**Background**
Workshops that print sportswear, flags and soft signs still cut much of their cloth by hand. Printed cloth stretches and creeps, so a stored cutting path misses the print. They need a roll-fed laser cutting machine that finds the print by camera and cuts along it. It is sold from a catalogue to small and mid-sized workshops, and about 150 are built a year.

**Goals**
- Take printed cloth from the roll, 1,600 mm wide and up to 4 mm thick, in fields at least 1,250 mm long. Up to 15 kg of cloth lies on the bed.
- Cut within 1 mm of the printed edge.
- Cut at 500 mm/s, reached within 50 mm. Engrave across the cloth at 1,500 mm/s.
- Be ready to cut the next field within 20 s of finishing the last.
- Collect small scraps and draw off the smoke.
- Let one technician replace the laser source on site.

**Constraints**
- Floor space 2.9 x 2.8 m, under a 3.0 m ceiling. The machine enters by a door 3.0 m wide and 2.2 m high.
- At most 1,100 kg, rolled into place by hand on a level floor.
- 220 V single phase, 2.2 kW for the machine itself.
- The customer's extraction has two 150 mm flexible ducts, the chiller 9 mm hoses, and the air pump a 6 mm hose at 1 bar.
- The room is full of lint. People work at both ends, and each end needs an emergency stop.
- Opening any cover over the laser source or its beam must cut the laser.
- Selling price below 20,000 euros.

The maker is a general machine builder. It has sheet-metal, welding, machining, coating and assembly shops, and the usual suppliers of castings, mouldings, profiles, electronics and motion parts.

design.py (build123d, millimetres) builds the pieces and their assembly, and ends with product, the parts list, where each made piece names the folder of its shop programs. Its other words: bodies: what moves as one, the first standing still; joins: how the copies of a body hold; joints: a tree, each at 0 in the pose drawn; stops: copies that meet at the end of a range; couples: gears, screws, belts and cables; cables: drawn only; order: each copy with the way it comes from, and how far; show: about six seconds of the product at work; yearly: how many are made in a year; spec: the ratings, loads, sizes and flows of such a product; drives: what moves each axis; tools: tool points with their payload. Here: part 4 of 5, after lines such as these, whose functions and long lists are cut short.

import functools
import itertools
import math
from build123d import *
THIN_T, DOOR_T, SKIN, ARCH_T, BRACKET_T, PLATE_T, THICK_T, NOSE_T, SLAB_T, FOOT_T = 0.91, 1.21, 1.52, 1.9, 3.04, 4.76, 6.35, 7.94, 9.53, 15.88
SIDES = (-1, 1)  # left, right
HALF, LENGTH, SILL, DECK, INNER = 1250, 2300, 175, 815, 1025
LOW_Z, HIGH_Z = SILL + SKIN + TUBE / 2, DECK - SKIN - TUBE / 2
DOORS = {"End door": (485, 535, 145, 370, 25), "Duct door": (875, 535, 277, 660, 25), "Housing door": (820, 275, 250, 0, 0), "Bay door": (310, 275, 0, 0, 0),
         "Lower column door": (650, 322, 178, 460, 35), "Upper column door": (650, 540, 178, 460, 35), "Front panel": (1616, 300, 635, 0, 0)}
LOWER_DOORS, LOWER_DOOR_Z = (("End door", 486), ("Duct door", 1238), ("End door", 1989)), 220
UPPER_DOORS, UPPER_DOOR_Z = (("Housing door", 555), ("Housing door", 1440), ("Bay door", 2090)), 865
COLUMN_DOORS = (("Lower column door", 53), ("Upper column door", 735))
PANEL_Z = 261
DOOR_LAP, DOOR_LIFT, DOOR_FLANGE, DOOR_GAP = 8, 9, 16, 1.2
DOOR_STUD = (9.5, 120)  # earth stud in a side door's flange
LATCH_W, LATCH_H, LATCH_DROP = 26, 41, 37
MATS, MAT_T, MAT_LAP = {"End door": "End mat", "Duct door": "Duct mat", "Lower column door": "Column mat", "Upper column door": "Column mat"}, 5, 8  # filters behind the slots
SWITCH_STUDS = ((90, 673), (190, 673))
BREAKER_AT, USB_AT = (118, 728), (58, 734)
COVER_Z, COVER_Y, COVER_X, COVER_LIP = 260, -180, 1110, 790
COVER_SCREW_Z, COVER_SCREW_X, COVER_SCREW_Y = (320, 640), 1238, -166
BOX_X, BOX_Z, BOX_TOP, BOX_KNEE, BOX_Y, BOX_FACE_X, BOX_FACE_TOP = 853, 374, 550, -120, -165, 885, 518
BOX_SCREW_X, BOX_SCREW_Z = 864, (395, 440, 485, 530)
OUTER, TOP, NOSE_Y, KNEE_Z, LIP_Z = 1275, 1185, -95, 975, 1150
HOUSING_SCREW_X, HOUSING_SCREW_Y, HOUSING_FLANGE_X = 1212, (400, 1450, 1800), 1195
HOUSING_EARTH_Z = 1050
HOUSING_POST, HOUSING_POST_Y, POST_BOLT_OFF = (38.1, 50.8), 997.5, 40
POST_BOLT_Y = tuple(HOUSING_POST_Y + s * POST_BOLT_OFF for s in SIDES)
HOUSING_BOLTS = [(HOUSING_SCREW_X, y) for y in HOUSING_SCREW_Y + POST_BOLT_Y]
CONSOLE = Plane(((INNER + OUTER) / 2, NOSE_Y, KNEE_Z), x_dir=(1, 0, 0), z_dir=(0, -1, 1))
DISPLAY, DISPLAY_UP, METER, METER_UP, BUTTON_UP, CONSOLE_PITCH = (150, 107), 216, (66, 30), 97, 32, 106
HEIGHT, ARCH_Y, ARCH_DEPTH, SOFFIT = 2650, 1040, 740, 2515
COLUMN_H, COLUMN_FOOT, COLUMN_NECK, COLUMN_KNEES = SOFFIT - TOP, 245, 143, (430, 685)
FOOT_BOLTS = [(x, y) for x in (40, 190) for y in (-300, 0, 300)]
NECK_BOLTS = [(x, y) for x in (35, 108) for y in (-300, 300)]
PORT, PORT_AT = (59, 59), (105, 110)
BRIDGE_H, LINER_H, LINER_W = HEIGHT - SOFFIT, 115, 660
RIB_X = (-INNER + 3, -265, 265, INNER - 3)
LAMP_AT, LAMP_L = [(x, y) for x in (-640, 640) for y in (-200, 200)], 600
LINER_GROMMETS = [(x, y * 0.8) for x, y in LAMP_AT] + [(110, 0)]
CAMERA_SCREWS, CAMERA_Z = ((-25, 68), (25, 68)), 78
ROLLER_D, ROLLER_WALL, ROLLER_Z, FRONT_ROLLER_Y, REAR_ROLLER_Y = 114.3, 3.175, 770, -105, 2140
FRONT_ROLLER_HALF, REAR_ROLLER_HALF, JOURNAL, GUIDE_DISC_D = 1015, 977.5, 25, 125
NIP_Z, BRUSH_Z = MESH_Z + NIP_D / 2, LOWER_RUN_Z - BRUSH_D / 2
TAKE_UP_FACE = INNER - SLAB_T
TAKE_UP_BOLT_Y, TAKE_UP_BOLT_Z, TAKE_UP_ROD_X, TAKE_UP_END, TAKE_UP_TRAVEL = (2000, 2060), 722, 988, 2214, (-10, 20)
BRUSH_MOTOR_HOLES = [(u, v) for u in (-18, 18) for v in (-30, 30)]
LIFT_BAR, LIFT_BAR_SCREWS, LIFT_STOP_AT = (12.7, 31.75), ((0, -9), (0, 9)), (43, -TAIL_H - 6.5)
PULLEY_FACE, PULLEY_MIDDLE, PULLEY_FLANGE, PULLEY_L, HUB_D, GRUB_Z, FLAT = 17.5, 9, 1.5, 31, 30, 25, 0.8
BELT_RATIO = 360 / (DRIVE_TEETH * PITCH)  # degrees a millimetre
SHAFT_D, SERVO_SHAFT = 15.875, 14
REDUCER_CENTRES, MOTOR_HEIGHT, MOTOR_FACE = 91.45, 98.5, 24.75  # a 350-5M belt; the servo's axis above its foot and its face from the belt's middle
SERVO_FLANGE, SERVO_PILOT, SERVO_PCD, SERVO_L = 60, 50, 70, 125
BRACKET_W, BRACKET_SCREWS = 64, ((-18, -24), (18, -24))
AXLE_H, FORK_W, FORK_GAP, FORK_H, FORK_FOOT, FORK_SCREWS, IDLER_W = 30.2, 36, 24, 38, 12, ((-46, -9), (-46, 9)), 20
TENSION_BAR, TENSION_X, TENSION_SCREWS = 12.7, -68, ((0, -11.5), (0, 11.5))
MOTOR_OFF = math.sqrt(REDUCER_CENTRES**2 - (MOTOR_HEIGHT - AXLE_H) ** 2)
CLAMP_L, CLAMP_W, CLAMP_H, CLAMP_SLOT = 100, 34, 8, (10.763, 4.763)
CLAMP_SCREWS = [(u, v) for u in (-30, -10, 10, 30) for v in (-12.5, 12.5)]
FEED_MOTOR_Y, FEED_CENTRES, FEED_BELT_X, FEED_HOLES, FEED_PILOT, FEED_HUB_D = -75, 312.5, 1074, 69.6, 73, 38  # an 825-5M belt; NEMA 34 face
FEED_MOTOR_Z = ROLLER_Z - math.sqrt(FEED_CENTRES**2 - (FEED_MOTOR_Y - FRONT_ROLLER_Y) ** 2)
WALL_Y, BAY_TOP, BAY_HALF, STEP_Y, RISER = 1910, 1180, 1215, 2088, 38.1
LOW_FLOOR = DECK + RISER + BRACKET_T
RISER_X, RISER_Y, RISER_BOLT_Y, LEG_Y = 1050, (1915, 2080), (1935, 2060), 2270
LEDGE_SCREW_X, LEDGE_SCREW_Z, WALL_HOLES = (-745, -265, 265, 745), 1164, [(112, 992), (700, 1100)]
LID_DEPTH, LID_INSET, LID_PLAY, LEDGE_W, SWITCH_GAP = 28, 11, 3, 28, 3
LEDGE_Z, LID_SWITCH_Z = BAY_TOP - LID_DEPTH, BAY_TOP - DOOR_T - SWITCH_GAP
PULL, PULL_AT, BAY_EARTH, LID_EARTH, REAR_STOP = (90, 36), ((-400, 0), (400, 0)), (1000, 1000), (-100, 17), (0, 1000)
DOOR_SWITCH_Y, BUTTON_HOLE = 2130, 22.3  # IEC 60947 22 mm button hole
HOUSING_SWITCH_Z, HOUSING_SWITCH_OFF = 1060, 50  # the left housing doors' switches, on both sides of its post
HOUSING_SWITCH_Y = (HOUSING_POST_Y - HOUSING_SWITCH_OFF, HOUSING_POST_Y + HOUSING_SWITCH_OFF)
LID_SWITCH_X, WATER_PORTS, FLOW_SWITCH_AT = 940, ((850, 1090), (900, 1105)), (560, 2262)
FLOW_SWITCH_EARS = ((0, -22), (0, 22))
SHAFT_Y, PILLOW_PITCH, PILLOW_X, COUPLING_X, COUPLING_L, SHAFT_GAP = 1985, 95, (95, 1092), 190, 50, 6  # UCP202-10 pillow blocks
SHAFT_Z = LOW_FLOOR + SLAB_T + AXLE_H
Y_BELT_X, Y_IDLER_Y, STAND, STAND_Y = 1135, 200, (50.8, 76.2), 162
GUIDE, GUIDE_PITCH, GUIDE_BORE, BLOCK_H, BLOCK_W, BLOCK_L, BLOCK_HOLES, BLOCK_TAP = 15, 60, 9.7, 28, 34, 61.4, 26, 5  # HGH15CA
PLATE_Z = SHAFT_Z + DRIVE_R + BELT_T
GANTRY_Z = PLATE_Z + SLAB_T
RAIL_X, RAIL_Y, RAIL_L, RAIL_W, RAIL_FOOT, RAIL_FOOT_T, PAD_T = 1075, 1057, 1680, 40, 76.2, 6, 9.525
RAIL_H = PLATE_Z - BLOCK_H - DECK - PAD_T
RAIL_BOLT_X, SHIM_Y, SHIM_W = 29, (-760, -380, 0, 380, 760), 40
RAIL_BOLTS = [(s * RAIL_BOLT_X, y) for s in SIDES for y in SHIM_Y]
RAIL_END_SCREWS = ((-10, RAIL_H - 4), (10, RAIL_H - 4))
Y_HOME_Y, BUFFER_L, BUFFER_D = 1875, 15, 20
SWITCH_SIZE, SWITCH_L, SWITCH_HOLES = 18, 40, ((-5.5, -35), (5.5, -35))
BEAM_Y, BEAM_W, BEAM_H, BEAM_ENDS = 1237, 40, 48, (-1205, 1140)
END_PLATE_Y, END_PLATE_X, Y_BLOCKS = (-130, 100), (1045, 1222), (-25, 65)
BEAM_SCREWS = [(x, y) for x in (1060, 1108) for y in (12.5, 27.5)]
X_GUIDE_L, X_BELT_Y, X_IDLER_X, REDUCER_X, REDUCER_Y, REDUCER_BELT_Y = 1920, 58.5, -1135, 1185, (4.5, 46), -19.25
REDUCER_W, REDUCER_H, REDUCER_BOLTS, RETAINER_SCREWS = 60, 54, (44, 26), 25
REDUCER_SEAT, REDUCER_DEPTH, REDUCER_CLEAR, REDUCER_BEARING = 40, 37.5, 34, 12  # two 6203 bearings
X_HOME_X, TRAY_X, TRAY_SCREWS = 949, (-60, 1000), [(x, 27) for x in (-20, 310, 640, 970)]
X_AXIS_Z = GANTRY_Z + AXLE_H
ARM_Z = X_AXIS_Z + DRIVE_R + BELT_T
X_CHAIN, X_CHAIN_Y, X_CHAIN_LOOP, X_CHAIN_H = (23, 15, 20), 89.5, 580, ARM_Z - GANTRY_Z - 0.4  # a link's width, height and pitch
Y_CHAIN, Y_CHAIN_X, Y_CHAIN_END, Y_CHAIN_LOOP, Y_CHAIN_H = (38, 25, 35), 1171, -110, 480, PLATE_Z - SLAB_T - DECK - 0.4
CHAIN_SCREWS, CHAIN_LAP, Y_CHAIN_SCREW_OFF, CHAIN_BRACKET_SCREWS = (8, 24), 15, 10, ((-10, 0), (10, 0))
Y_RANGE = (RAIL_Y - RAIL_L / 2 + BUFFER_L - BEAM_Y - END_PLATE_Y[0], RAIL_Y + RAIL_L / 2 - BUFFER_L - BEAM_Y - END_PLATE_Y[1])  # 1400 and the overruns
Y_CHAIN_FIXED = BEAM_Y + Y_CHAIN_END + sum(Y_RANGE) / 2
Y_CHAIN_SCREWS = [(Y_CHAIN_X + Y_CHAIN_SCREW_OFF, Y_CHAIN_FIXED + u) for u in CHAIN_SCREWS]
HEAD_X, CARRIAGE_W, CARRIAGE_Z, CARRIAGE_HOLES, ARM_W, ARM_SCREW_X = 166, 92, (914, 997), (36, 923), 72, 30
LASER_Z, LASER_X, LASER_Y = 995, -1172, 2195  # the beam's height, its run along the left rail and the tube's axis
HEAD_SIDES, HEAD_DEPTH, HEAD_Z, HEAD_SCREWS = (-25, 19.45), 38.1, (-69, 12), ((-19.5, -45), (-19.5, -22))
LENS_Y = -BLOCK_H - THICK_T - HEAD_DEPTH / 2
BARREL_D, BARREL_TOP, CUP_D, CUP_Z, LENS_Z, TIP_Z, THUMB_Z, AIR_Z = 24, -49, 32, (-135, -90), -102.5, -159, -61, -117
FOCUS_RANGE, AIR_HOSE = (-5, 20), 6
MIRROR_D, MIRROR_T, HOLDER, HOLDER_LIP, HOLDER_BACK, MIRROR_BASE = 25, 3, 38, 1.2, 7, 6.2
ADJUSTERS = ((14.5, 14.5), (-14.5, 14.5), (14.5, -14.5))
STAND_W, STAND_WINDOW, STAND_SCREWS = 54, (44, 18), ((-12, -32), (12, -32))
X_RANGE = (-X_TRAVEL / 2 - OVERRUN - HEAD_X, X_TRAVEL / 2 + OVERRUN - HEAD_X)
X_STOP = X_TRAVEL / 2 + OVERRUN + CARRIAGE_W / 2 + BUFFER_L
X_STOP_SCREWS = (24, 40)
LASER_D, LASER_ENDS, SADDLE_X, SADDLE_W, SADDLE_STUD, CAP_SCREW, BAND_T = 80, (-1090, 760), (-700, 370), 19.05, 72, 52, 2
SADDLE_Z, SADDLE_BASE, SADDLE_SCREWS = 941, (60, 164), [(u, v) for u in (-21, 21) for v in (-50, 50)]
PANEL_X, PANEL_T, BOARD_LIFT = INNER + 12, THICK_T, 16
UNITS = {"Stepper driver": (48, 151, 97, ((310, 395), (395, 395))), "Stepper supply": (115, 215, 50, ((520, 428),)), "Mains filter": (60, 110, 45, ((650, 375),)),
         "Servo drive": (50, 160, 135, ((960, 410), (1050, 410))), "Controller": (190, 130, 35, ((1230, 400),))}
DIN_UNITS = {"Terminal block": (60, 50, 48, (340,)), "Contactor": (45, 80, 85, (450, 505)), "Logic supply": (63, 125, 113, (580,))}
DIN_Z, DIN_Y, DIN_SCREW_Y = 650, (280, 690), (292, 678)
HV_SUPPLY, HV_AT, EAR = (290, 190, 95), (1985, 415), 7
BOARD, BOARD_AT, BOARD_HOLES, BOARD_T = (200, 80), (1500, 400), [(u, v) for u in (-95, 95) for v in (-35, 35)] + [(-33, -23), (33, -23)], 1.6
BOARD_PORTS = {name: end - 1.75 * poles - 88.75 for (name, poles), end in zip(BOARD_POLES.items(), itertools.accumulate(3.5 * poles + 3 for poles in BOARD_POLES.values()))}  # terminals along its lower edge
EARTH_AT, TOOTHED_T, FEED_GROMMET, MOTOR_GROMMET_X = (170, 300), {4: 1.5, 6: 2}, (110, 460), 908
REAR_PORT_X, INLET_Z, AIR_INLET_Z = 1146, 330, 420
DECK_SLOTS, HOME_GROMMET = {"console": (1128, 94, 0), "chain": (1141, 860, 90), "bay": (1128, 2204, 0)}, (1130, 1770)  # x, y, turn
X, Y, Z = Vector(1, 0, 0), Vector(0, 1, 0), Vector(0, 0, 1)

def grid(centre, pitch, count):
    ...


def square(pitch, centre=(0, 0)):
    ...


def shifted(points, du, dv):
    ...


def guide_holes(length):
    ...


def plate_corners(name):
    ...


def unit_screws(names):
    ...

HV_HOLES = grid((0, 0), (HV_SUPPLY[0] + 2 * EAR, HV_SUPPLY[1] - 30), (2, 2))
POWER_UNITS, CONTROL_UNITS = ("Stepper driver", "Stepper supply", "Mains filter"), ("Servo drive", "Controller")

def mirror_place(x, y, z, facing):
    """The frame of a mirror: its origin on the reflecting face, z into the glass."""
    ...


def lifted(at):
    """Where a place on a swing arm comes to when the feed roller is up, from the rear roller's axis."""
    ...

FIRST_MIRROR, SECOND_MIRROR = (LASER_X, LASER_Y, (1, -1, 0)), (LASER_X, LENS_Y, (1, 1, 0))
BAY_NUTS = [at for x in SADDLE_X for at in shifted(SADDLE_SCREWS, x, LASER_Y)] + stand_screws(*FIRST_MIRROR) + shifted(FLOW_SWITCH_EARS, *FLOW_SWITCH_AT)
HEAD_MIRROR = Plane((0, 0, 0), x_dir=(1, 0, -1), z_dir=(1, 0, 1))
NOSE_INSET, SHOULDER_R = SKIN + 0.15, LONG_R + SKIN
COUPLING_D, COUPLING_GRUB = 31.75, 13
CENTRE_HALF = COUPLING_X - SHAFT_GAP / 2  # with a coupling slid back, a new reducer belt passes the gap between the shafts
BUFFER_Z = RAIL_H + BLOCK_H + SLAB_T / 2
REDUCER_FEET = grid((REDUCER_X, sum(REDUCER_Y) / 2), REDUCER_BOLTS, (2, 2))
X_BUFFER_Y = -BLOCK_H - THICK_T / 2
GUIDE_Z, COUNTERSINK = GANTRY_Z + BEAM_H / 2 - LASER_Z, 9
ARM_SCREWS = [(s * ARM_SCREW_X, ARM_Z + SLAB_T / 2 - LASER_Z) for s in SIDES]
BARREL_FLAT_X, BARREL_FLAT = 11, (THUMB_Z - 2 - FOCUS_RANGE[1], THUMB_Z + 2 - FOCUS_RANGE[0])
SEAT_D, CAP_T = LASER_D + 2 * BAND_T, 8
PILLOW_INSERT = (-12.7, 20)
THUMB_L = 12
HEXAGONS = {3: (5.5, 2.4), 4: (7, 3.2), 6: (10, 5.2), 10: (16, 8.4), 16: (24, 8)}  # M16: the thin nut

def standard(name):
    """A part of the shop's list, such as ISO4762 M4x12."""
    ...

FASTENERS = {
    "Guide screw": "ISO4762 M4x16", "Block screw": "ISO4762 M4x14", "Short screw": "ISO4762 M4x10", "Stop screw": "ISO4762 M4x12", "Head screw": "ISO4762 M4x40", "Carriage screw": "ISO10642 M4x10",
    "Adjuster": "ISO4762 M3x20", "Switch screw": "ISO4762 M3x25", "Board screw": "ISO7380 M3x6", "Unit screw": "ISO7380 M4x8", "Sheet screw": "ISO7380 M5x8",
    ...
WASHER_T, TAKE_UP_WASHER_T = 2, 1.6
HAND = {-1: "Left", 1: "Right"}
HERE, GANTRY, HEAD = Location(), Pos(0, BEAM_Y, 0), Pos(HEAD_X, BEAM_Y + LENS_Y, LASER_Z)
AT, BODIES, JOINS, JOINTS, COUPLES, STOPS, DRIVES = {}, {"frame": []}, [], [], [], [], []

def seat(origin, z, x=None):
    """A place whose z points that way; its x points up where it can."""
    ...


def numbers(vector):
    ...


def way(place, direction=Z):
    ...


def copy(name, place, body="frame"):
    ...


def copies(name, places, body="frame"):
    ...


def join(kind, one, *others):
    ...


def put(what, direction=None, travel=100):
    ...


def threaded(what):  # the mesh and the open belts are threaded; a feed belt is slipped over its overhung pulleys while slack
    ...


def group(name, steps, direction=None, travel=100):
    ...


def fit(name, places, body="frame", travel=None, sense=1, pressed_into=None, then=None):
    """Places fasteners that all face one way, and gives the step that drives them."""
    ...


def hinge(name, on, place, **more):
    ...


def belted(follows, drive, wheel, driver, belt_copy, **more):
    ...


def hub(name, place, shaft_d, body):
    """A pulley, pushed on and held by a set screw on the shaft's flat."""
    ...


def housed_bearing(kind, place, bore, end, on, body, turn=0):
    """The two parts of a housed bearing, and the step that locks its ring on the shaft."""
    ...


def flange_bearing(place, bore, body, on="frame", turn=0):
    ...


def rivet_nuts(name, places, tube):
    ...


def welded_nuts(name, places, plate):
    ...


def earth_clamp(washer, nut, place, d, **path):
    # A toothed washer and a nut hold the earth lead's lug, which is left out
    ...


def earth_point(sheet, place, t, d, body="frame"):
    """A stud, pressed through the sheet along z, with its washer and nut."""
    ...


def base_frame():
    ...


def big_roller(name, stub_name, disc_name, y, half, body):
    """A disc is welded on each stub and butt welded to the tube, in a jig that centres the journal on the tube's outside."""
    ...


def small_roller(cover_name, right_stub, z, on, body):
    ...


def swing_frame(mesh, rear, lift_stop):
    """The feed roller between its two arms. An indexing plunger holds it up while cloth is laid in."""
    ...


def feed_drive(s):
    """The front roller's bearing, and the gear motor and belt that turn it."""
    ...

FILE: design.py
def conveyor():
    front, front_steps = big_roller("Front roller", "Drive stub", "Roller disc", FRONT_ROLLER_Y, FRONT_ROLLER_HALF, "feed")
    rear, rear_steps = big_roller("Rear roller", "Idle stub", "Guide disc", REAR_ROLLER_Y, REAR_ROLLER_HALF, "rear roller")
    brush_core, bristles, brush_steps = small_roller("Bristles", "Brush stub", BRUSH_Z, "frame", "brush")
    join("glue", brush_core, bristles)
    cheeks, locks, tensioners, (stop_y, stop_z) = [], [], [], lifted(LIFT_STOP_AT)
    for s in SIDES:
        out, rod = X * s, seat((s * TAKE_UP_ROD_X, LENGTH, HIGH_Z), Y)
        plate, lift_stop = copy(HAND[s] + " take-up", Pos(s * INNER, REAR_ROLLER_Y, ROLLER_Z)), fit("Lift stop", [seat((s * TAKE_UP_FACE, REAR_ROLLER_Y + stop_y, ROLLER_Z + stop_z), -out)])
        cheeks.append([put(plate), welded_nuts("Weld nut", [seat((s * TAKE_UP_ROD_X, TAKE_UP_END - SLAB_T, HIGH_Z), -Y)], plate), lift_stop])
        for bore, z, body, turn in ((JOURNAL, ROLLER_Z, "rear roller", 0), (SHAFT_D, BRUSH_Z, "brush", 180)):
            unit, bolts, lock = flange_bearing(seat((s * TAKE_UP_FACE, REAR_ROLLER_Y, z), -out), bore, body, turn=turn)
            cheeks[-1] += [put(unit, -out), bolts]
            locks.append(lock)
        clamps = [seat((s * (INNER + SKIN + PLATE_T), y, TAKE_UP_BOLT_Z), out) for y in TAKE_UP_BOLT_Y]  # behind the rear side doors
        tensioners += [fit("Take-up washer", clamps), fit("Take-up bolt", [clamp * Pos(0, 0, TAKE_UP_WASHER_T) for clamp in clamps]), fit("Washer", [rod]), fit("Take-up screw", [rod * Pos(0, 0, WASHER_T)])]
    drives = [step for s in SIDES for step in feed_drive(s)]
    face = seat((INNER, REAR_ROLLER_Y, BRUSH_Z), -X)
    motor = [copy("Brush motor", face), copy("Brush shaft", face, "brush")]
    DRIVES.append({"joint": "brush", "by": motor, "rated": 2, "peak": 4, "speed": 600})
    mesh = copy("Mesh", seat((0, FRONT_ROLLER_Y, ROLLER_Z), X, Y))
    belted("rear roller", "feed", rear, front, mesh)
    for k, end in enumerate(("front", "rear")):
        belted(end + " return roller", "feed", f"Return roller-{k + 1}", front, mesh, crossed=True)
    take_up_steps = [*group("left cheek", cheeks[0]), *group("rear roller", rear_steps, X, 40), *group("brush", brush_steps, X, 25), *group("right cheek", cheeks[1], X, 40)]
    return [*group("take-up", take_up_steps, Z, 400), *tensioners, *locks, {"put": motor, "path": [[28, 0, 0], [0, -150, 0], [250, 0, 0]]},
            fit("Motor screw", [face * Pos(v, u, SLAB_T) for u, v in BRUSH_MOTOR_HOLES], travel=42), *group("front roller", front_steps, Z, 150), *drives, threaded(mesh),
            *swing_frame(mesh, rear, lift_stop["put"][0])]


def servo_stage(frame, on, axis, big):
    """The 3 : 1 belt stage; frame lies on the big pulley's axis, y along it. Gives the closed belt, which goes on before the shaft is bolted down, and the other steps."""
    body, rise = axis + " rotor", MOTOR_HEIGHT - AXLE_H
    foot, face = frame * Pos(-MOTOR_OFF, -MOTOR_FACE, -AXLE_H), frame * seat((-MOTOR_OFF, -MOTOR_FACE, rise), Y)
    bracket, motor = copy("Motor bracket", foot, on), [copy("Servo", face, on), copy("Servo rotor", face, body)]
    small, lock = hub("Motor pulley", frame * seat((-MOTOR_OFF, PULLEY_MIDDLE, rise), -Y), SERVO_SHAFT, body)
    loop = copy("Reducer belt", frame * seat((0, 0, 0), Y, Vector(-MOTOR_OFF, 0, rise)), on)
    hinge(body, on, face)
    belted(body, axis + " shaft", small, big, loop)
    DRIVES.append({"joint": axis, "by": motor, "rated": 180, "peak": 540, "speed": 1800 if axis == "x" else 600})
    return loop, [put(bracket, Z), fit("Bracket screw", [foot * Pos(u, v, PLATE_T) for u, v in BRACKET_SCREWS], on),
                  *group(axis + " servo", [put(motor), put(small, way(face), 35), lock], -way(face), 45),
                  fit("Motor screw", [face * seat((u, v, -8), -Z) for u, v in square(SERVO_PCD / math.sqrt(2))], on)]


def idler_unit(place, on, body):
    axle = place * seat((0, 0, AXLE_H), Y)
    fork, wheel, along = copy("Idler fork", place, on), copy("Idler", axle, body), way(axle)
    steps = [put(wheel)]
    for z in (-7, 0):
        rings = [copy("Idler inner ring", axle * Pos(0, 0, z), on), copy("Idler outer ring", axle * Pos(0, 0, z), body)]
        join("glue", wheel, rings[1])
        steps.append(put(rings, along, 20))
    spacers = copies("Idler spacer", [axle * Pos(0, 0, z) for z in (-FORK_GAP / 2, 7)], on)
    steps += [put(spacers[0], -along, 10), put(spacers[1], along, 10)]
    hinge(body, on, axle)
    fork_steps = [put(fork), *group(body + " wheel", steps, Z, 40), fit("Idler pin", [axle * Pos(0, 0, -FORK_W / 2)], on, pressed_into=fork)]
    anchor = place * Pos(TENSION_X, 0, 0)
    return wheel, [*group(body, fork_steps, Z), fit("Fork screw", [place * Pos(u, v, FORK_FOOT) for u, v in FORK_SCREWS], on),
                   put(copy("Tension block", anchor, on), Z), fit("Fork screw", [anchor * Pos(u, v, TENSION_BAR) for u, v in TENSION_SCREWS], on),
                   fit("Tension screw", [anchor * seat((-TENSION_BAR / 2, 0, FORK_FOOT / 2), -X)], on)]


def switch(place, body, name="Proximity switch"):
    return [put(copy(name, place, body), way(place, Y), 25), fit("Switch screw", [place * seat((u, SWITCH_SIZE, v), Y) for u, v in SWITCH_HOLES], body)]


def guard_switch(place, sheet_t):
    return [*switch(place, "frame", "Guard switch"), fit("Switch nut", [place * seat((u, -sheet_t, v), -Y) for u, v in SWITCH_HOLES])]


def stop_buttons(places, sheet_t):
    return [fit("Button", places, travel=45), fit("Button nut", [place * Pos(0, 0, -sheet_t - 6) for place in places], travel=42, sense=-1)]


def mirror_unit(place, body):
    """Three screws draw the holder against three springs."""
    back = way(place)
    steps = [put(copy("Mirror holder", place, body)), put(copy("Mirror", place, body), back, 12), put(copy("Mirror ring", place, body), back, 12)]
    return [put(copies("Mirror spring", [place * Pos(u, v, -MIRROR_BASE) for u, v in ADJUSTERS], body), back, 10), *group(f"mirror {len(AT['Mirror'])}", steps, back, 20),
            fit("Adjuster", [place * Pos(u, v, HOLDER_BACK) for u, v in ADJUSTERS], body)]

def standing_mirror(place, body):
    top = GANTRY_Z - LASER_Z + PLATE_T
    return [put(copy("Mirror stand", place, body), Z), fit("Stand screw", [place * seat((u, top, w), Y) for u, w in STAND_SCREWS], body), *mirror_unit(place, body)]


def union(name, place, wall, travel=28):
    return [put(copy(name, place), way(place), 30), fit("Union nut", [place * seat((0, 0, -wall), -Z)], travel=travel)]


def lid():
    """Two ledges carry it; the rear one has the switch that senses it."""
    steps, top = [], seat((0, (WALL_Y + LENGTH) / 2, BAY_TOP), -Z, -X)
    for name, place in (("front ledge", Pos(0, WALL_Y + ARCH_T, LEDGE_Z)), ("rear ledge", Pos(0, LENGTH - ARCH_T, LEDGE_Z) * Rot(0, 0, 180))):
        ledge = copy("Lid ledge", place)
        bench = [put(ledge), fit("Clinch nut", [place * seat((x, ARCH_T, LEDGE_SCREW_Z - LEDGE_Z), Y) for x in LEDGE_SCREW_X], pressed_into=ledge)]
        if name == "rear ledge":
            bench += guard_switch(place * seat((-LID_SWITCH_X, LEDGE_W + ARCH_T, LID_SWITCH_Z - LEDGE_Z), Z), ARCH_T)
        steps += [*group(name, bench, Z), fit("Ledge screw", [place * seat((x, -ARCH_T, LEDGE_SCREW_Z - LEDGE_Z), -Y) for x in LEDGE_SCREW_X])]
    cover, pulls = copy("Lid", top, "lid"), copies("Pull", [top * seat((x, y, 0), -Z) for x, y in PULL_AT], "lid")
    join("snap", cover, *pulls)
    JOINTS.append({"name": "lid", "type": "slide", "on": "frame", "moves": "lid", "at": numbers(top.position), "axis": [0, 0, 1], "range": [0, 100], "loose": True})
    return [*steps, *group("lid", [put(cover), put(pulls, Z, 30), *earth_point(cover, top * seat((LID_PLAY - INNER, *LID_EARTH), X), DOOR_T, 4, "lid")], Z)]


def tube_mount(x):
    """A saddle that is set 5 each way in height and across."""
    place = Pos(x, LASER_Y, GANTRY_Z)
    base, saddle, studs = copy("Saddle base", place), copy("Saddle", Pos(x, LASER_Y, LASER_Z)), [Pos(x, LASER_Y + s * SADDLE_STUD, 0) for s in SIDES]
    bench = [put(base), fit("Saddle stud", [stud * Pos(0, 0, GANTRY_Z) for stud in studs], sense=-1, pressed_into=base),
             fit("Saddle nut", [stud * Pos(0, 0, SADDLE_Z - HEXAGONS[6][1]) for stud in studs], travel=30), put(saddle, Z, 30), fit("Saddle nut", [stud * Pos(0, 0, SADDLE_Z + CAP_T) for stud in studs], travel=15)]
    return saddle, [*group(saddle.lower(), bench, Z, 300), fit("Stand screw", [place * Pos(u, v, PLATE_T) for u, v in SADDLE_SCREWS])]


def tube_bay():
    floor, wall, back = copy("Bay floor", HERE), copy("Bed wall", Pos(0, WALL_Y, 0)), copy("Bay back", Pos(0, LENGTH, 0))
    seats = [copy("Drive pad", Pos(0, SHAFT_Y, LOW_FLOOR)), *copies("Bearing pad", [Pos(s * PILLOW_X[1], SHAFT_Y, LOW_FLOOR) for s in SIDES])]
    join("weld", floor, wall, back, *seats)
    bench = [put(floor), put(seats, Z), put(wall, -Y), put(back, Y), fit("Clinch nut", [seat((x, y, GANTRY_Z - BRACKET_T), -Z) for x, y in BAY_NUTS], pressed_into=floor),
             *earth_point(back, seat((BAY_EARTH[0], LENGTH, BAY_EARTH[1]), -Y), ARCH_T, 6), *stop_buttons([seat((REAR_STOP[0], LENGTH, REAR_STOP[1]), Y)], ARCH_T),
             *[step for s in SIDES for step in guard_switch(seat((s * (OUTER - SWITCH_GAP), DOOR_SWITCH_Y, GANTRY_Z), X * s, Y * s), BRACKET_T)],
             snapped("Bay edging", Pos(*DECK_SLOTS["bay"][:2], GANTRY_Z - BRACKET_T), floor)]
    bolts = [Pos(s * RISER_X, y, z) for s in SIDES for y, z in [(y, LOW_FLOOR) for y in RISER_BOLT_Y] + [(LEG_Y, GANTRY_Z)]]
    saddles, saddle_steps = zip(*map(tube_mount, SADDLE_X))
    tube, bands = copy("Laser tube", Pos(0, LASER_Y, LASER_Z)), copies("Tube band", [seat((x, LASER_Y, LASER_Z), X) for x in SADDLE_X])
    caps, flow = copies("Saddle cap", [Pos(x, LASER_Y, LASER_Z) for x in SADDLE_X]), Pos(*FLOW_SWITCH_AT, GANTRY_Z)
    join("press", tube, *bands)
    for band, *halves in zip(bands, saddles, caps):
        for half in halves:
            join("clamp", half, band)
    optics = [*saddle_steps[0], *saddle_steps[1], put(copy("Flow switch", flow), Z), fit("Cover screw", [flow * Pos(x, y, 3) for x, y in FLOW_SWITCH_EARS]),
              *[step for x, z in WATER_PORTS for step in union("Union", seat((x, LENGTH, z), Y), ARCH_T)],
              *group("tube", [put(tube), put(bands[0], -X, 450), put(bands[1], X, 450)], Z, 300), put(caps, Z),
              fit("Guide screw", [Pos(x, LASER_Y + s * CAP_SCREW, LASER_Z + CAP_T) for x in SADDLE_X for s in SIDES]),
              *standing_mirror(mirror_place(*FIRST_MIRROR[:2], LASER_Z, FIRST_MIRROR[2]), "frame"), *lid()]
    return [*group("bay", bench, Z, 200), fit("Frame bolt", bolts)], optics


def pillow(s, x, facing):
    place = seat((s * x, SHAFT_Y, SHAFT_Z), X * (s * facing))
    unit, lock = housed_bearing("Pillow", place, SHAFT_D, PILLOW_INSERT[1], "frame", "y shaft")
    feet = [Pos(s * x, SHAFT_Y + k * PILLOW_PITCH / 2, SHAFT_Z - AXLE_H + 12) for k in SIDES]
    return unit, [fit("Washer", feet), fit("Heavy bolt", [foot * Pos(0, 0, WASHER_T) for foot in feet]), lock]


def y_axis():
    frame, axis = Pos(0, SHAFT_Y, SHAFT_Z) * Rot(0, 0, -90), seat((0, SHAFT_Y, SHAFT_Z), X)
    big, lock = hub("Big pulley", frame * seat((0, -PULLEY_MIDDLE, 0), Y), SHAFT_D, "y shaft")
    closed_belt, servo_steps = servo_stage(frame, "frame", "y", big)
    shaft, fixing, rails, buffers = [put(copy("Centre shaft", axis, "y shaft")), put(big, X, COUPLING_X + 20), lock, put(closed_belt, -X, COUPLING_X + 20)], [], [], []
    hinge("y shaft", "frame", axis)
    for s in SIDES:
        out, joint = X * s, seat((s * COUPLING_X, SHAFT_Y, SHAFT_Z), X)
        (inner, inner_fix), (outer, outer_fix) = pillow(s, PILLOW_X[0], 1), pillow(s, PILLOW_X[1], -1)
        wheel, lock = hub("Drive pulley", seat((s * (Y_BELT_X - PULLEY_MIDDLE), SHAFT_Y, SHAFT_Z), out), SHAFT_D, "y shaft")
        shaft += [put(inner, out, COUPLING_X - 70), put(copy("Coupling", joint, "y shaft"), out, 30), put(copy("Long shaft", seat((s * (CENTRE_HALF + SHAFT_GAP), SHAFT_Y, SHAFT_Z), out), "y shaft"), out, 30),
                  fit("Hub set screw", [joint * seat((SHAFT_D / 2 - FLAT + 8, 0, k * COUPLING_GRUB), X) for k in SIDES], "y shaft"), put(outer, out, 100), put(wheel, out, 35), lock]
        fixing += inner_fix + outer_fix
        base = Pos(s * RAIL_X, RAIL_Y, DECK + PAD_T)
        track = base * Pos(0, 0, RAIL_H) * Rot(0, 0, 90)
        pair = copies("Guide block", [GANTRY * Pos(s * RAIL_X, y, PLATE_Z - BLOCK_H) * Rot(0, 0, 90) for y in Y_BLOCKS], "y")
        steps = [put(copy("Rail body", base)), put(copy("Y guide", track), Z), fit("Guide screw", [track * Pos(x, 0, GUIDE_BORE) for x in guide_holes(RAIL_L)]), put(pair, Y, 750)]
        for turn in (180, 0):
            end = base * Rot(0, 0, turn) * Pos(0, RAIL_L / 2, 0)
            buffers.append(copy("Buffer", end * seat((0, 0, BUFFER_Z), -Y)))
            steps += [put(copy("Rail end", end), way(end, Y)), fit("Guide screw", [end * seat((x, NOSE_T, z), Y) for x, z in RAIL_END_SCREWS]), put(buffers[-1], -way(end, Y), 10)]
        if s > 0:
            steps += switch(seat((RAIL_X + RAIL_W / 2, Y_HOME_Y, PLATE_Z - SWITCH_GAP), Z, -Y), "frame")
        body = HAND[s].lower() + " idler"
        idler, idler_steps = idler_unit(Pos(s * Y_BELT_X, Y_IDLER_Y, SHAFT_Z - AXLE_H) * Rot(0, 0, 90), "frame", body)
        loop = copy("Y belt", seat((s * Y_BELT_X, Y_IDLER_Y, SHAFT_Z), X, Y))
        belted(body, "y shaft", idler, wheel, loop)
        shims = copies("Rail shim", [base * Pos(0, y, -SKIN) for y in SHIM_Y])
        rails += [put(shims, Z), *group(HAND[s] + " rail", steps, Z, 400), fit("Rail screw", [base * Pos(x, y, RAIL_FOOT_T) for x, y in RAIL_BOLTS]), *idler_steps, threaded(loop)]
    JOINTS.append({"name": "y", "type": "slide", "on": "frame", "moves": "y", "at": [RAIL_X, BEAM_Y, PLATE_Z - BLOCK_H], "axis": [0, 1, 0], "range": list(Y_RANGE)})
    STOPS.extend({"joint": "y", "at": at, "between": ["Right end plate-1", buffer]} for at, buffer in zip(Y_RANGE, buffers[2:]))
    COUPLES.append({"follows": "y shaft", "drive": "y", "ratio": -BELT_RATIO, "between": [wheel, "Belt clamp-3"], "belt": loop})
    return [*group("y shaft", shaft, Z, 350), *fixing, *servo_steps, *rails]


def belt_clamp(place, body):
    return [put(copy("Belt clamp", place, body), -Z, 10), fit("Guide screw", [place * seat((u, v, -CLAMP_H), -Z) for u, v in CLAMP_SCREWS], body)]


def cutting_head():
    """Mirror, barrel, lens and nozzle."""
    housing_block, barrel, thumb = copy("Head block", HEAD, "x"), copy("Barrel", HEAD, "focus"), copy("Thumb screw", HEAD * seat((BARREL_FLAT_X + THUMB_L, 0, THUMB_Z), X), "x")
    lens_steps = [put(copy("Lens cup", HEAD, "focus")), put(copy("Lens", HEAD * Pos(0, 0, LENS_Z), "focus"), Z, 20), put(copy("O-ring", HEAD * Pos(0, 0, LENS_Z + 2.6), "focus"), Z, 20), put(barrel, Z, 15),
                  put(copy("Nozzle", HEAD, "focus"), -Z, 10), put(copy("Air elbow", HEAD * seat((0, CUP_D / 2 - 0.5, AIR_Z), Y, -X), "focus"), Y, 8)]
    JOINTS.append({"name": "focus", "type": "slide", "on": "x", "moves": "focus", "at": numbers(HEAD.position), "axis": [0, 0, 1], "range": list(FOCUS_RANGE), "holds_by": [thumb, barrel]})
    STOPS.extend({"joint": "focus", "at": at, "between": [barrel, thumb]} for at in FOCUS_RANGE)
    steps = [put(housing_block), *mirror_unit(HEAD * HEAD_MIRROR.location, "x"), *group("lens", lens_steps, -Z, 30), put(thumb, X, 12)]
    return [*group("head", steps, -Y, 60), fit("Head screw", [HEAD * seat((x, 4 - HEAD_DEPTH / 2, z), -Y) for x, z in HEAD_SCREWS], "x")]


def x_reducer():
    axis, mouth = GANTRY * seat((REDUCER_X, 0, X_AXIS_Z), Y), GANTRY * seat((REDUCER_X, REDUCER_Y[1], X_AXIS_Z), Y, -X)
    frame = GANTRY * Pos(REDUCER_X, REDUCER_BELT_Y, X_AXIS_Z)
    housing_block, shaft = copy("Reducer block", mouth, "y"), copy("Reducer shaft", axis, "x shaft")
    bearings = [[copy("Reducer inner ring", mouth * Pos(0, 0, -depth), "x shaft"), copy("Reducer outer ring", mouth * Pos(0, 0, -depth), "y")] for depth in (REDUCER_DEPTH, REDUCER_BEARING)]
    big, big_lock = hub("Big pulley", frame * seat((0, -PULLEY_MIDDLE, 0), Y), SHAFT_D, "x shaft")
    wheel, lock = hub("Drive pulley", GANTRY * seat((REDUCER_X, X_BELT_Y - PULLEY_MIDDLE, X_AXIS_Z), Y), SHAFT_D, "x shaft")
    hinge("x shaft", "y", axis)
    closed_belt, servo_steps = servo_stage(frame, "y", "x", big)
    steps = [put(housing_block), put(bearings[0], Y, 45), put(copy("Bearing spacer", mouth * Pos(0, 0, REDUCER_BEARING - REDUCER_DEPTH), "y"), Y, 30), put(bearings[1], Y, 20),
             put(copy("Retainer", mouth, "y"), Y), fit("Short screw", [mouth * Pos(s * RETAINER_SCREWS, 0, ARCH_T) for s in SIDES], "y"), put(shaft, Y, 80),
             put(copy("Reducer spacer", axis * Pos(0, 0, REDUCER_BELT_Y + PULLEY_L - PULLEY_MIDDLE), "x shaft"), -Y, 45), put(big, -Y, 35), big_lock, put(wheel, Y, 35), lock, put(closed_belt, -Y, 30)]
    return wheel, [*group("reducer", steps, Z), fit("Fork screw", [GANTRY * seat((x, y, PLATE_Z), -Z) for x, y in REDUCER_FEET], "y"), *servo_steps]


def gantry():
    base, track = GANTRY * Pos(0, 0, GANTRY_Z), GANTRY * seat((0, 0, GANTRY_Z + BEAM_H / 2), -Y, X)
    carriage, arm = copy("Carriage", HEAD, "x"), GANTRY * Pos(HEAD_X, 0, ARM_Z)
    steps = [put(copy("Crossbeam", base, "y")), put(copy("X guide", track, "y"), -Y), fit("Guide screw", [track * Pos(x, 0, GUIDE_BORE) for x in guide_holes(X_GUIDE_L)], "y"),
             put(copy("Guide block", track * Pos(HEAD_X, 0, 0), "x"), X, 1100), put(carriage, -Y),
             fit("Carriage screw", [HEAD * seat((x, HEAD_DEPTH / 2, z), -Y) for x, z in square(BLOCK_HOLES, (0, GUIDE_Z))], "x"),
             put(copy("Belt arm", arm, "x"), Z), fit("Guide screw", [HEAD * seat((x, HEAD_DEPTH / 2, z), -Y) for x, z in ARM_SCREWS], "x")]
    for s, at in zip(SIDES, X_RANGE):
        stop = GANTRY * Pos(s * X_STOP, 0, GANTRY_Z + BEAM_H / 2) * Rot(0, 90 - 90 * s, 0)
        buffer = copy("Buffer", stop * seat((0, X_BUFFER_Y, 0), -X), "y")
        STOPS.append({"joint": "x", "at": at, "between": [carriage, buffer]})
        steps += [put(copy("Beam stop", stop, "y"), -Y), fit("Stop screw", [stop * seat((x, -THICK_T, 0), -Y) for x in X_STOP_SCREWS], "y"), put(buffer, X * -s, 10),
                  put(copy(HAND[s] + " end plate", base, "y"), -Z), fit("Motor screw", [GANTRY * seat((s * x, y, PLATE_Z), -Z) for x, y in BEAM_SCREWS], "y")]
    JOINTS.append({"name": "x", "type": "slide", "on": "y", "moves": "x", "at": numbers((track * Pos(HEAD_X, 0, 0)).position), "axis": [1, 0, 0], "range": list(X_RANGE)})
    wheel, reducer_steps = x_reducer()
    idler, idler_steps = idler_unit(base * Pos(X_IDLER_X, X_BELT_Y, 0), "y", "x idler")
    loop, tray = copy("X belt", GANTRY * seat((X_IDLER_X, X_BELT_Y, X_AXIS_Z), Y, X), "y"), copy("Chain tray", base, "y")
    belted("x idler", "x shaft", idler, wheel, loop)
    COUPLES.append({"follows": "x shaft", "drive": "x", "ratio": BELT_RATIO, "between": [wheel, "Belt clamp-1"], "belt": loop})
    lug = GANTRY * Pos(Y_CHAIN_X, Y_CHAIN_END, PLATE_Z)
    tray_steps = [put(tray), fit("Clinch nut", [base * seat((x, X_CHAIN_Y, -SKIN), -Z) for x in CHAIN_SCREWS], "y", pressed_into=tray), put(copy("X chain", base * Pos(0, X_CHAIN_Y, 0), "y"), Z),
                  fit("Sheet screw", [base * Pos(x, X_CHAIN_Y, 1.5) for x in CHAIN_SCREWS], "y")]
    steps += [*reducer_steps, *idler_steps, threaded(loop), *belt_clamp(arm * Pos(0, X_BELT_Y, 0), "x"), *group("tray", tray_steps, -Z), fit("Unit screw", [base * seat((x, y, -SKIN), -Z) for x, y in TRAY_SCREWS], "y"),
              *switch(base * seat((X_HOME_X, -25, 0), -Y, -X), "y"), *standing_mirror(GANTRY * mirror_place(*SECOND_MIRROR[:2], LASER_Z, SECOND_MIRROR[2]), "y"), *cutting_head(),
              put(copy("Chain bracket", lug, "y"), -Z), fit("Motor screw", [lug * Pos(u, v, SLAB_T) for u, v in CHAIN_BRACKET_SCREWS], "y")]
    return [*group("gantry", steps, Z, 400),
            fit("Block screw", [base * Pos(u, v, 0) for s in SIDES for y in Y_BLOCKS for u, v in square(BLOCK_HOLES, (s * RAIL_X, y))], "y"),
            *[step for s in SIDES for step in belt_clamp(GANTRY * Pos(s * Y_BELT_X, BEAM_W / 2, PLATE_Z) * Rot(0, 0, 90), "y")],
            put(copy("Y chain", Pos(Y_CHAIN_X, Y_CHAIN_FIXED, DECK) * Rot(0, 0, 90)), X, 150), fit("Cover screw", [Pos(x, y, DECK + 1.5) for x, y in Y_CHAIN_SCREWS])]


def panel(y, z, depth=PANEL_T):
    """A place on the mounting plates, facing the doors."""
    return seat((PANEL_X + depth, y, z), X, Y)


def snapped(name, place, holder, travel=50):
    unit = copy(name, place)
    join("snap", unit, holder)
    return put(unit, way(place), travel)


def electrics():
    steps = []
    for name, units in (("Power plate", POWER_UNITS), ("Control plate", CONTROL_UNITS)):
        plate = copy(name, Pos(PANEL_X, 0, 0))
        bench = [put(plate), put([copy(unit, panel(*at)) for unit in units for at in UNITS[unit][3]], X), fit("Unit screw", [panel(y, z, PANEL_T + 2) for y, z in unit_screws(units)])]
        if name == "Power plate":
            rail = copy("DIN rail", panel(sum(DIN_Y) / 2, DIN_Z))
            bench += [put(rail, X), fit("Unit screw", [panel(y, DIN_Z, PANEL_T + 1) for y in DIN_SCREW_Y]), *[snapped(unit, panel(y, DIN_Z), rail) for unit, size in DIN_UNITS.items() for y in size[3]]]
        else:
            posts = shifted(BOARD_HOLES, *BOARD_AT)
            bench[1:1] = [fit("Board standoff", [panel(y, z, 0) for y, z in posts], sense=-1, pressed_into=plate)]
            bench += [put(copy("Interlock board", panel(*BOARD_AT, BOARD_LIFT)), X), fit("Board screw", [panel(y, z, BOARD_LIFT + BOARD_T) for y, z in posts])]
        steps += [*group(name, bench, X, 250), fit("Cover screw", [panel(y, z) for y, z in plate_corners(name)])]
    plate, face = copy("Switch plate", Pos(HALF - SKIN, 0, 0)), HALF - SKIN
    return [*steps, put(copy("Laser supply", panel(*HV_AT, 0)), X, 250), fit("Sheet screw", [panel(y, z, 2) for y, z in shifted(HV_HOLES, *HV_AT)]),
            snapped("Grommet", seat((INNER + SKIN, *FEED_GROMMET), -X), "Right inner wall-1"),
            *[snapped("Grommet", seat((s * MOTOR_GROMMET_X, SKIN, FEED_MOTOR_Z), -Y), "Front wall-1", 20) for s in SIDES],
            *earth_clamp("Earth washer", "Earth nut", seat((INNER + SKIN, *EARTH_AT), X), 6, travel=80, then=Y * 150), {"put": [plate], "path": [[-12, 0, 0], [0, 300, -50], [50, 0, 0]]},
            fit("Plate nut", [seat((face - SKIN, y, z), -X) for y, z in SWITCH_STUDS], then=Y * 250), snapped("Breaker", seat((face, *BREAKER_AT), X, Y), plate), snapped("USB socket", seat((face, *USB_AT), X, Y), plate),
            snapped("Mains inlet", seat((REAR_PORT_X, LENGTH, INLET_Z), Y, X), "Rear wall-1"), *union("Air union", seat((REAR_PORT_X, LENGTH, AIR_INLET_Z), Y), SKIN, 130)]


def deck_fittings():
    # Sealing putty closes the cable holes once the leads lie; it is left out
    level = DECK - SKIN
    return [*[rivet_nuts("Rivet nut", [Pos(s * x, y, level) for x, y in HOUSING_BOLTS], HAND[s] + " deck member-1") for s in SIDES],
            rivet_nuts("Small rivet nut", [Pos(x, y, level) for x, y in Y_CHAIN_SCREWS], "Right deck member-1"), snapped("Grommet", Pos(*HOME_GROMMET, level), "Right cabinet-1"),
            *[snapped("Deck edging", Pos(x, y, level) * Rot(0, 0, turn), "Right cabinet-1") for x, y, turn in DECK_SLOTS.values()]]


def side_housing(s):
    out, middle, column_foot = X * s, (INNER + OUTER) / 2, seat((s * INNER, ARCH_Y, TOP), Z, X * s)
    shell, nose = copy(HAND[s] + " housing", HERE), copy("Console", HERE) if s > 0 else copy("Nose", Pos(-2 * middle, 0, 0))
    cheek, end = copy("Cheek", Pos(INNER if s > 0 else -INNER - SKIN, 0, 0)), copy("Housing end", Pos(s * middle, LENGTH, (TOP + DECK) / 2))
    arch_seat = copy("Arch seat", column_foot * Pos(0, 0, -SKIN - PLATE_T))
    post = copy("Housing post", Pos(s * (OUTER - SHOULDER_R - HOUSING_POST[0] / 2), HOUSING_POST_Y, (TOP + DECK - PLATE_T + SLAB_T) / 2))
    post_foot = copy("Post foot", seat((s * HOUSING_SCREW_X, HOUSING_POST_Y, DECK + SKIN), Z, out))
    join("weld", shell, arch_seat, post_foot, nose, end)
    join("weld", post, arch_seat, post_foot)
    join("weld", nose, cheek)
    nuts = welded_nuts("Arch nut", [column_foot * seat((x, y, -SKIN - PLATE_T), -Z) for x, y in FOOT_BOLTS], arch_seat)
    steps = [put(shell), *group(HAND[s] + " seat", [put(arch_seat), nuts], -Z, 40), put(post_foot, -out, 250), put(post, Y, 1400), put(nose, Z - Y), put(cheek, -out), put(end, Y),
             *earth_point(end, seat((s * middle, LENGTH, HOUSING_EARTH_Z), -Y), SKIN, 6)]
    if s < 0:
        shelf = copy("Switch shelf", seat((HOUSING_POST[0] + SHOULDER_R - OUTER, HOUSING_POST_Y, HOUSING_SWITCH_Z), Z, out))
        join("weld", post, shelf)
        steps += [put(shelf, -out, 250), *[step for y in HOUSING_SWITCH_Y for step in guard_switch(seat((SWITCH_GAP - OUTER, y, HOUSING_SWITCH_Z), out, Y * s), BRACKET_T)]]
    if s > 0:
        face = CONSOLE.location
        steps += [snapped("Display", face * Pos(0, DISPLAY_UP, 0), nose), *[snapped(name, face * Pos(k * CONSOLE_PITCH / 2, METER_UP, 0), nose) for k, name in zip(SIDES, ("Ammeter", "Meter"))],
                  *stop_buttons([face * Pos(k * CONSOLE_PITCH / 2, BUTTON_UP, 0) for k in SIDES], SKIN)]
    return [*group(HAND[s] + " housing", steps, out, 300), fit("Frame bolt", [Pos(s * HOUSING_SCREW_X, y, DECK + SKIN) for y in HOUSING_SCREW_Y], travel=90),
            fit("Long frame bolt", [Pos(s * HOUSING_SCREW_X, y, DECK + SKIN + SLAB_T) for y in POST_BOLT_Y], travel=90)]


def arch():
    top = Pos(0, ARCH_Y, SOFFIT)
    bridge, liner, ribs = copy("Bridge", top), copy("Liner", top), copies("Rib", [top * Pos(x, 0, 0) for x in RIB_X])
    join("weld", liner, bridge, *ribs)
    lamp_screws = [at for lamp in LAMP_AT for at in grid(lamp, (LAMP_L + 2 * EAR, 0), (2, 1))]
    hood = [put(liner), put(ribs, -Z, 130), fit("Clinch nut", [top * Pos(x, y, LINER_H + DOOR_T) for x, y in lamp_screws + list(CAMERA_SCREWS)], pressed_into=liner)]
    span, order, bolts = [put(bridge), *group("hood", hood, -Z, 150)], [], []
    for s in SIDES:
        out, foot = X * s, seat((s * INNER, ARCH_Y, TOP), Z, X * s)
        shell, skin = copy(HAND[s] + " column", foot), copy("Column skin", foot)
        plates = [copy("Column base", foot), copy("Neck plate", foot * Pos(0, 0, COLUMN_H - PLATE_T))]
        join("weld", shell, skin, *plates)
        steps = [put(shell), put(plates[0], -Z), put(plates[1], Z), put(skin, out)]
        if s > 0:
            steps.append(snapped("Camera port", foot * seat((PORT_AT[0], -ARCH_DEPTH / 2, PORT_AT[1]), -Y, X), shell))
        order += [*group(HAND[s] + " column", steps, Z), fit("Frame bolt", [foot * Pos(x, y, PLATE_T) for x, y in FOOT_BOLTS], travel=100)]
        end, sole = copy("Bridge end", foot * Pos(COLUMN_NECK, 0, COLUMN_H)), copy("Neck plate", foot * Pos(0, 0, COLUMN_H))
        join("weld", bridge, end, sole)
        join("weld", end, sole)
        nuts = welded_nuts("Arch nut", [foot * Pos(x, y, COLUMN_H + PLATE_T) for x, y in NECK_BOLTS], sole)
        span += [put(end, out), *group(HAND[s] + " sole", [put(sole), nuts], -Z)]
        bolts.append(fit("Frame bolt", [foot * seat((x, y, COLUMN_H - PLATE_T), -Z) for x, y in NECK_BOLTS], travel=100))
    eye = top * Pos(0, 0, CAMERA_Z)
    span += [*[snapped("Grommet", top * seat((x, y, LINER_H + DOOR_T), -Z), liner, 130) for x, y in LINER_GROMMETS],
             put(copies("Lamp", [top * seat((x, y, LINER_H), -Z) for x, y in LAMP_AT]), -Z, 130), fit("Sheet screw", [top * seat((x, y, LINER_H - 2), -Z) for x, y in lamp_screws]),
             put(copy("Camera bracket", top), -Z, 130), fit("Sheet screw", [top * seat((x, y, LINER_H - BRACKET_T), -Z) for x, y in CAMERA_SCREWS]),
             put(copy("Camera", eye), -Z, 130), put(copy("Tripod screw", eye * seat((0, 43 + BRACKET_T, 0), Y)), Y, 12)]
    return [*order, *group("bridge", span, Z), *bolts]


def front_covers(s):
    out, hand = X * s, HAND[s]
    cover, wall = copy(hand + " corner cover", HERE), copy(hand + " box wall", HERE)
    slope = Vector(0, NOSE_Y - COVER_Y, DECK - COVER_LIP).normalized()
    cap = copy("Corner cap", seat((s * (INNER + NOSE_T + 2 * SKIN + 0.2), COVER_Y, COVER_LIP - 1), out.cross(slope), out))
    top, bottom = copy(hand + " box top", HERE), copy("Box bottom", seat((s * BOX_X, 0, BOX_Z + SKIN / 2), Z * s, out))
    floor = copy("Corner floor", seat((s * (INNER + NOSE_T), 0, COVER_Z + SKIN / 2), Z * s, out))
    roof = copy("Corner roof", Pos(s * (INNER + NOSE_T + HALF) / 2, NOSE_Y / 2, DECK - 0.1))
    join("weld", cover, cap, floor, roof)
    join("weld", wall, top, bottom)
    cover_steps = [put(cover), put(cap, Z), put(floor, -Z), put(roof, Z), fit("Clinch nut", [seat((s * (INNER + NOSE_T + SKIN), COVER_SCREW_Y, z), out) for z in COVER_SCREW_Z], pressed_into=cover),
                   fit("Clinch nut", [seat((s * COVER_SCREW_X, -SKIN, z), -Y) for z in COVER_SCREW_Z], pressed_into=cover)]
    box_steps = [put(wall), fit("Clinch nut", [seat((s * BOX_SCREW_X, -SKIN, z), -Y) for z in BOX_SCREW_Z], pressed_into=wall), put(top, Z), put(bottom, -Z)]
    return [*group(hand + " cover", cover_steps, -Y, 200), fit("Cover screw", [seat((s * INNER, COVER_SCREW_Y, z), -out) for z in COVER_SCREW_Z]),
            *group(hand + " box", box_steps, -Y, 200),
            fit("Sheet screw", [seat((s * COVER_SCREW_X, SKIN, z), Y) for z in COVER_SCREW_Z], travel=300), fit("Sheet screw", [seat((s * BOX_SCREW_X, SKIN, z), Y) for z in BOX_SCREW_Z], travel=100)]


def hung_door(name, place, frame, piece=None, earthed=False, keyed=False):
    height, latch = DOORS[name][1:3]
    leaf, out = copy(piece or name, place), -way(place, Y)
    latches = copies("Key latch" if keyed else "Latch", [place * Pos(x, 0, height - LATCH_DROP) for x in sorted({-latch, latch})])
    for catch in latches:
        join("snap", catch, leaf, frame)
    edge = (place * Pos(0, -DOOR_T, height - LATCH_DROP + LATCH_H / 2 + 2)).position
    bench = [put(leaf)]
    if name in MATS:
        mat = copy(MATS[name], place)
        join("glue", leaf, mat)
        bench.append(put(mat, -out, 30))
    if earthed:
        bench += earth_point(leaf, place * seat((DOORS[name][0] / 2, *DOOR_STUD), -X), DOOR_T, 4)
    fitted = len(bench) > 1
    return [*([{"group": leaf.lower(), "steps": bench}] if fitted else []), {"put": ["@" + leaf.lower() if fitted else leaf], "path": [[0, 0, DOOR_LIFT], numbers(out * 30)]},
            put(latches, out - Z, 40) | {"turn": {"at": numbers(edge), "axis": numbers(-way(place, X)), "angle": 40}}]


def doors():
    steps = hung_door("Front panel", Pos(0, 0, PANEL_Z), "Front wall-1")
    for k, s in enumerate(SIDES):
        facing = Rot(0, 0, 90 * s)
        for name, y in LOWER_DOORS:
            steps += hung_door(name, Pos(s * HALF, y, LOWER_DOOR_Z) * facing, HAND[s] + " cabinet-1", HAND[s] + " duct door" if name == "Duct door" else None, earthed=s > 0, keyed=s > 0)
        for name, y in UPPER_DOORS:
            steps += hung_door(name, Pos(s * OUTER, y, UPPER_DOOR_Z) * facing, HAND[s] + " housing-1", earthed=s > 0 or name == "Bay door", keyed=name == "Bay door")
        for (name, z), x in zip(COLUMN_DOORS, (COLUMN_FOOT, COLUMN_NECK)):
            steps += hung_door(name, Pos(s * (INNER + x), ARCH_Y, TOP + z) * facing, f"Column skin-{k + 1}")
    return steps


def sequence():
    steps = [*base_frame(), *conveyor(), *electrics(), *deck_fittings()]
    bay_shell, bay_optics = tube_bay()
    steps += [*bay_shell, *y_axis(), *gantry(), *bay_optics]
    for s in SIDES:
        steps += front_covers(s) + side_housing(s)
    return steps + arch() + doors()


ORDER = sequence()


def placed(piece, name):
    return [place * piece for place in AT[name]]


def fasteners(name):
    return placed(standard(FASTENERS[name]), name)


# ---------------------------------------------------------------- cables and hoses

BEND = 3.1  # radius in diameters
LANES = itertools.cycle([(x, z) for z in range(250, 291, 8) for x in range(1100, 1157, 8)])  # the trunk along the right cabinet's floor
MAINS, EARTH, SIGNAL, MOTOR, HOSE = "black rubber", "#9ab52c plastic", "#8d9094 plastic", "#d9731a plastic", "#4f8fd0 plastic"


def lead(d, finish, *route):
    """A cable along straight runs with round corners; a name in the route is the body that carries what follows."""
    body, corners = "frame", []
    for item in route:
        if isinstance(item, str):
            body = item
        else:
            corners.append((body, Vector(item)))
    ways = [(b - a).normalized() for (_, a), (_, b) in zip(corners, corners[1:])]
    through = [(*corners[0], ways[0])]
    for (body, corner), before, after in zip(corners[1:], ways, ways[1:]):
        back = BEND * d * math.tan(math.radians(before.get_angle(after)) / 2)
        through += [(body, corner - before * back, before), (body, corner + after * back, after)][:2 if back > 0.1 else 1]
    return {"d": d, "finish": finish, "through": [[body, numbers(point), numbers(heading)] for body, point, heading in [*through, (*corners[-1], ways[-1])]]}


def trunk(d, finish, start, end):
    """Drops from the start's last point into a lane, and rises to the end's first."""
    (x, z), a, b = next(LANES), Vector(start[-1]), Vector(end[0])
    ahead = math.copysign(1, b.Y - a.Y)
    lane = [(x, p.Y + s * ahead * max(abs(p.X - x), 8 * d), z) for p, s in ((a, 1), (b, -1))] if abs(b.Y - a.Y) > 250 else []
    return lead(d, finish, *start, (a.X, a.Y, z), *lane, (b.X, b.Y, z), *end)


def plug(unit, along, out=20, k=0):
    y, z = UNITS[unit][3][k]
    return [(PANEL_X + PANEL_T + out, y + along, z - UNITS[unit][1] / 2 - 8)]


def terminal(unit, along, out, edge, k=0):
    return (PANEL_X + PANEL_T + out, DIN_UNITS[unit][3][k] + along, DIN_Z + edge * DIN_UNITS[unit][1] / 2)


def link(d, finish, a, b, z):
    return lead(d, finish, a, (*a[:2], z), (*b[:2], z), b)


def board_port(name):
    return [(PANEL_X + BOARD_LIFT + BOARD_T + 3, BOARD_AT[0] + BOARD_PORTS[name], BOARD_AT[1] - BOARD[1] / 2)]

def laser_plug(along):
    return [(PANEL_X + 75, HV_AT[0] + along, HV_AT[1] - HV_SUPPLY[1] / 2 - 8)]


def to_console(x, across_face, up, depth):
    return [(x, DECK_SLOTS["console"][1] - 12, DECK + 45), *[tuple((CONSOLE.location * Pos(across_face, up, -depth - gap)).position) for gap in (35, 0)]]


def to_bay(column, row, z):
    x, y = DECK_SLOTS["bay"][:2]
    return [(x + 12 * column, y + 12 * row, z)]


def to_arch(row, y):
    """Up the bay, forward under the housing's top, and up the column to the gap over the liner."""
    (x, rear, z), = to_bay(-0.5, row, LIP_Z + 10 + 5 * row)
    return [(x, rear, z), (x, ARCH_Y + y, z), (x, ARCH_Y + y, LOFT_Z)]


def to_gantry(k):
    """Through the deck and round the drag chain; it leaves the chain heading forward."""
    x, low, high = Y_CHAIN_X - 12.5 + 7 * k, DECK + Y_CHAIN[1] / 2, DECK + Y_CHAIN_H - Y_CHAIN[1] / 2
    slot_x, slot_y = DECK_SLOTS["chain"][0] - 8 + 7 * k, DECK_SLOTS["chain"][1] - 15
    turn = Y_CHAIN_FIXED + Y_CHAIN_LOOP + (high - low) / 2 - 4
    return [(slot_x, slot_y, low), (x, Y_CHAIN_FIXED - 30, low), (x, turn, low), (x, turn, high), "y", (x, BEAM_Y + Y_CHAIN_END - 50 - 8 * k, high)]


def on_beam(*points):
    return [(x, BEAM_Y + y, GANTRY_Z + z) for x, y, z in points]


def x_servo_lead(k, back, out):
    route, x, y, z = to_gantry(k), REDUCER_X - MOTOR_OFF, BEAM_Y + REDUCER_BELT_Y - MOTOR_FACE - back, GANTRY_Z + MOTOR_HEIGHT + out
    return [*route, (*route[-1][:2], z + 30), (x, y, z + 30), (x, y, z)]


def y_servo_lead(column, back, out):
    x, y, z, run = -MOTOR_FACE - back, SHAFT_Y + MOTOR_OFF, SHAFT_Z - AXLE_H + MOTOR_HEIGHT + out, STEP_Y + 20 + 8 * column
    top, = to_bay(column, -1, GANTRY_Z + 8)
    return [top, (top[0], run, top[2]), (x, run, top[2]), (x, run, z + 30), (x, y, z + 30), (x, y, z)]


def feed_lead(s):
    y, x = FEED_GROMMET[0] - 5 * s, s * MOTOR_GROMMET_X
    return [(1105 + 4 * s, y, FEED_MOTOR_Z), (x, y, FEED_MOTOR_Z), (x, FEED_MOTOR_Y + 43, FEED_MOTOR_Z)]


def lamp_tail(k, dx):
    """From over the liner through its hole to a lamp."""
    x, y = LAMP_AT[k]
    return [(x + dx, ARCH_Y + y * part, z) for part, z in ((0.6, LOFT_Z), (0.76, LOFT_Z), (0.84, SOFFIT + LINER_H - 7), (0.925, SOFFIT + LINER_H - 7))]


def air_hose():
    route, low, high, side = to_gantry(3), X_CHAIN[1] / 2 - 1.5, X_CHAIN_H - X_CHAIN[1] / 2 + 1.5, HEAD_X - 40
    rise = HEAD_X - ARM_W / 2 - 22
    x, y, turn, air = route[-1][0], route[-1][1] - BEAM_Y, X_CHAIN_LOOP + (high - low) / 2, LASER_Z + AIR_Z - GANTRY_Z
    return [*route, *on_beam((x, y, 30), (1030, y, 30), (1030, -60, 30), (1030, -20, 57), (1030, 74, 57), (1030, 74, 3.5), (960, 50, 3.5), (-40, 50, 3.5), (-40, X_CHAIN_Y, low + 2), (turn, X_CHAIN_Y, low), (turn, X_CHAIN_Y, high)),
            "x", *on_beam((rise, X_CHAIN_Y, high), (rise, X_CHAIN_Y, 84), (side, -38, 84), (side, -38, -20)), "focus", *on_beam((side, LENS_Y + 26.5, air), (HEAD_X - 14, LENS_Y + 26.5, air))]


def earth_lead(k, end):
    x, y, z = terminal("Terminal block", 5 * k - 14, 30, -1)
    return trunk(4, EARTH, [(x, y, z), (x, y, 560), (1160, y, 560)], end)


def to_door(name, y):
    x, y, z = HALF - DOOR_STUD[0], y + DOORS[name][0] / 2, LOWER_DOOR_Z + DOOR_STUD[1]
    return [(1160, y - 60, z), (x, y - 60, z), (x, y - 10, z)]


def bay_earths():
    """From the tube bay's stud to the lid and both housings, and from those to their doors."""
    (x, z), y, middle = BAY_EARTH, LENGTH - 13, (INNER + OUTER) / 2
    lid_y, lid_z = (WALL_Y + LENGTH) / 2 + LID_EARTH[0], BAY_TOP - LID_EARTH[1]

    def door_tail(s, name, door_y, high):
        flange, inside = door_y + s * DOORS[name][0] / 2, s * (OUTER - DOOR_STUD[0])
        return [(s * (middle + 75), flange - s * 90, high), (inside, flange - s * 90, UPPER_DOOR_Z + DOOR_STUD[1]), (inside, flange - s * 10, UPPER_DOOR_Z + DOOR_STUD[1])]

    return [lead(4, EARTH, (x, y, z + 3), (x, y, 1110), (x, lid_y + 60, 1110), (x - 300, lid_y + 60, 1020), "lid", (x - 300, lid_y, lid_z), (INNER - LID_PLAY - 10, lid_y, lid_z)),
            lead(4, EARTH, (x + 3, y, z), (middle, y, z), (middle, y, HOUSING_EARTH_Z - 3)),
            lead(4, EARTH, (x - 3, y, z), (x - 40, y, z), (x - 90, y, z + 28), (-middle, y, z + 28), (-middle, y, HOUSING_EARTH_Z - 3)),
            *[lead(4, EARTH, (s * (middle + 3), y, HOUSING_EARTH_Z), (s * (middle + 75), y, HOUSING_EARTH_Z), *door_tail(s, *UPPER_DOORS[2], HOUSING_EARTH_Z)) for s in SIDES],
            *[lead(4, EARTH, (middle, y - 4 * k, HOUSING_EARTH_Z + 3), (middle, y - 4 * k, high), (middle + 75, y - 40, high), *door_tail(1, *UPPER_DOORS[k], high)) for k, high in enumerate((LIP_Z + 14, LIP_Z + 8))]]


def to_door_switch(s):
    (x, y, top), = to_bay(1.5 * s, 0, GANTRY_Z + 22)
    z, tail = GANTRY_Z + SWITCH_SIZE / 2, OUTER - SWITCH_GAP - SWITCH_L
    across_bay = [(x - 35, y, top), (x - 35, LENGTH - 10, z), (27 - tail, LENGTH - 10, z)] if s < 0 else [(tail - 27, y, top)]
    return [(x, y, top), *across_bay, (s * (tail - 27), DOOR_SWITCH_Y, z), (s * tail, DOOR_SWITCH_Y, z)]
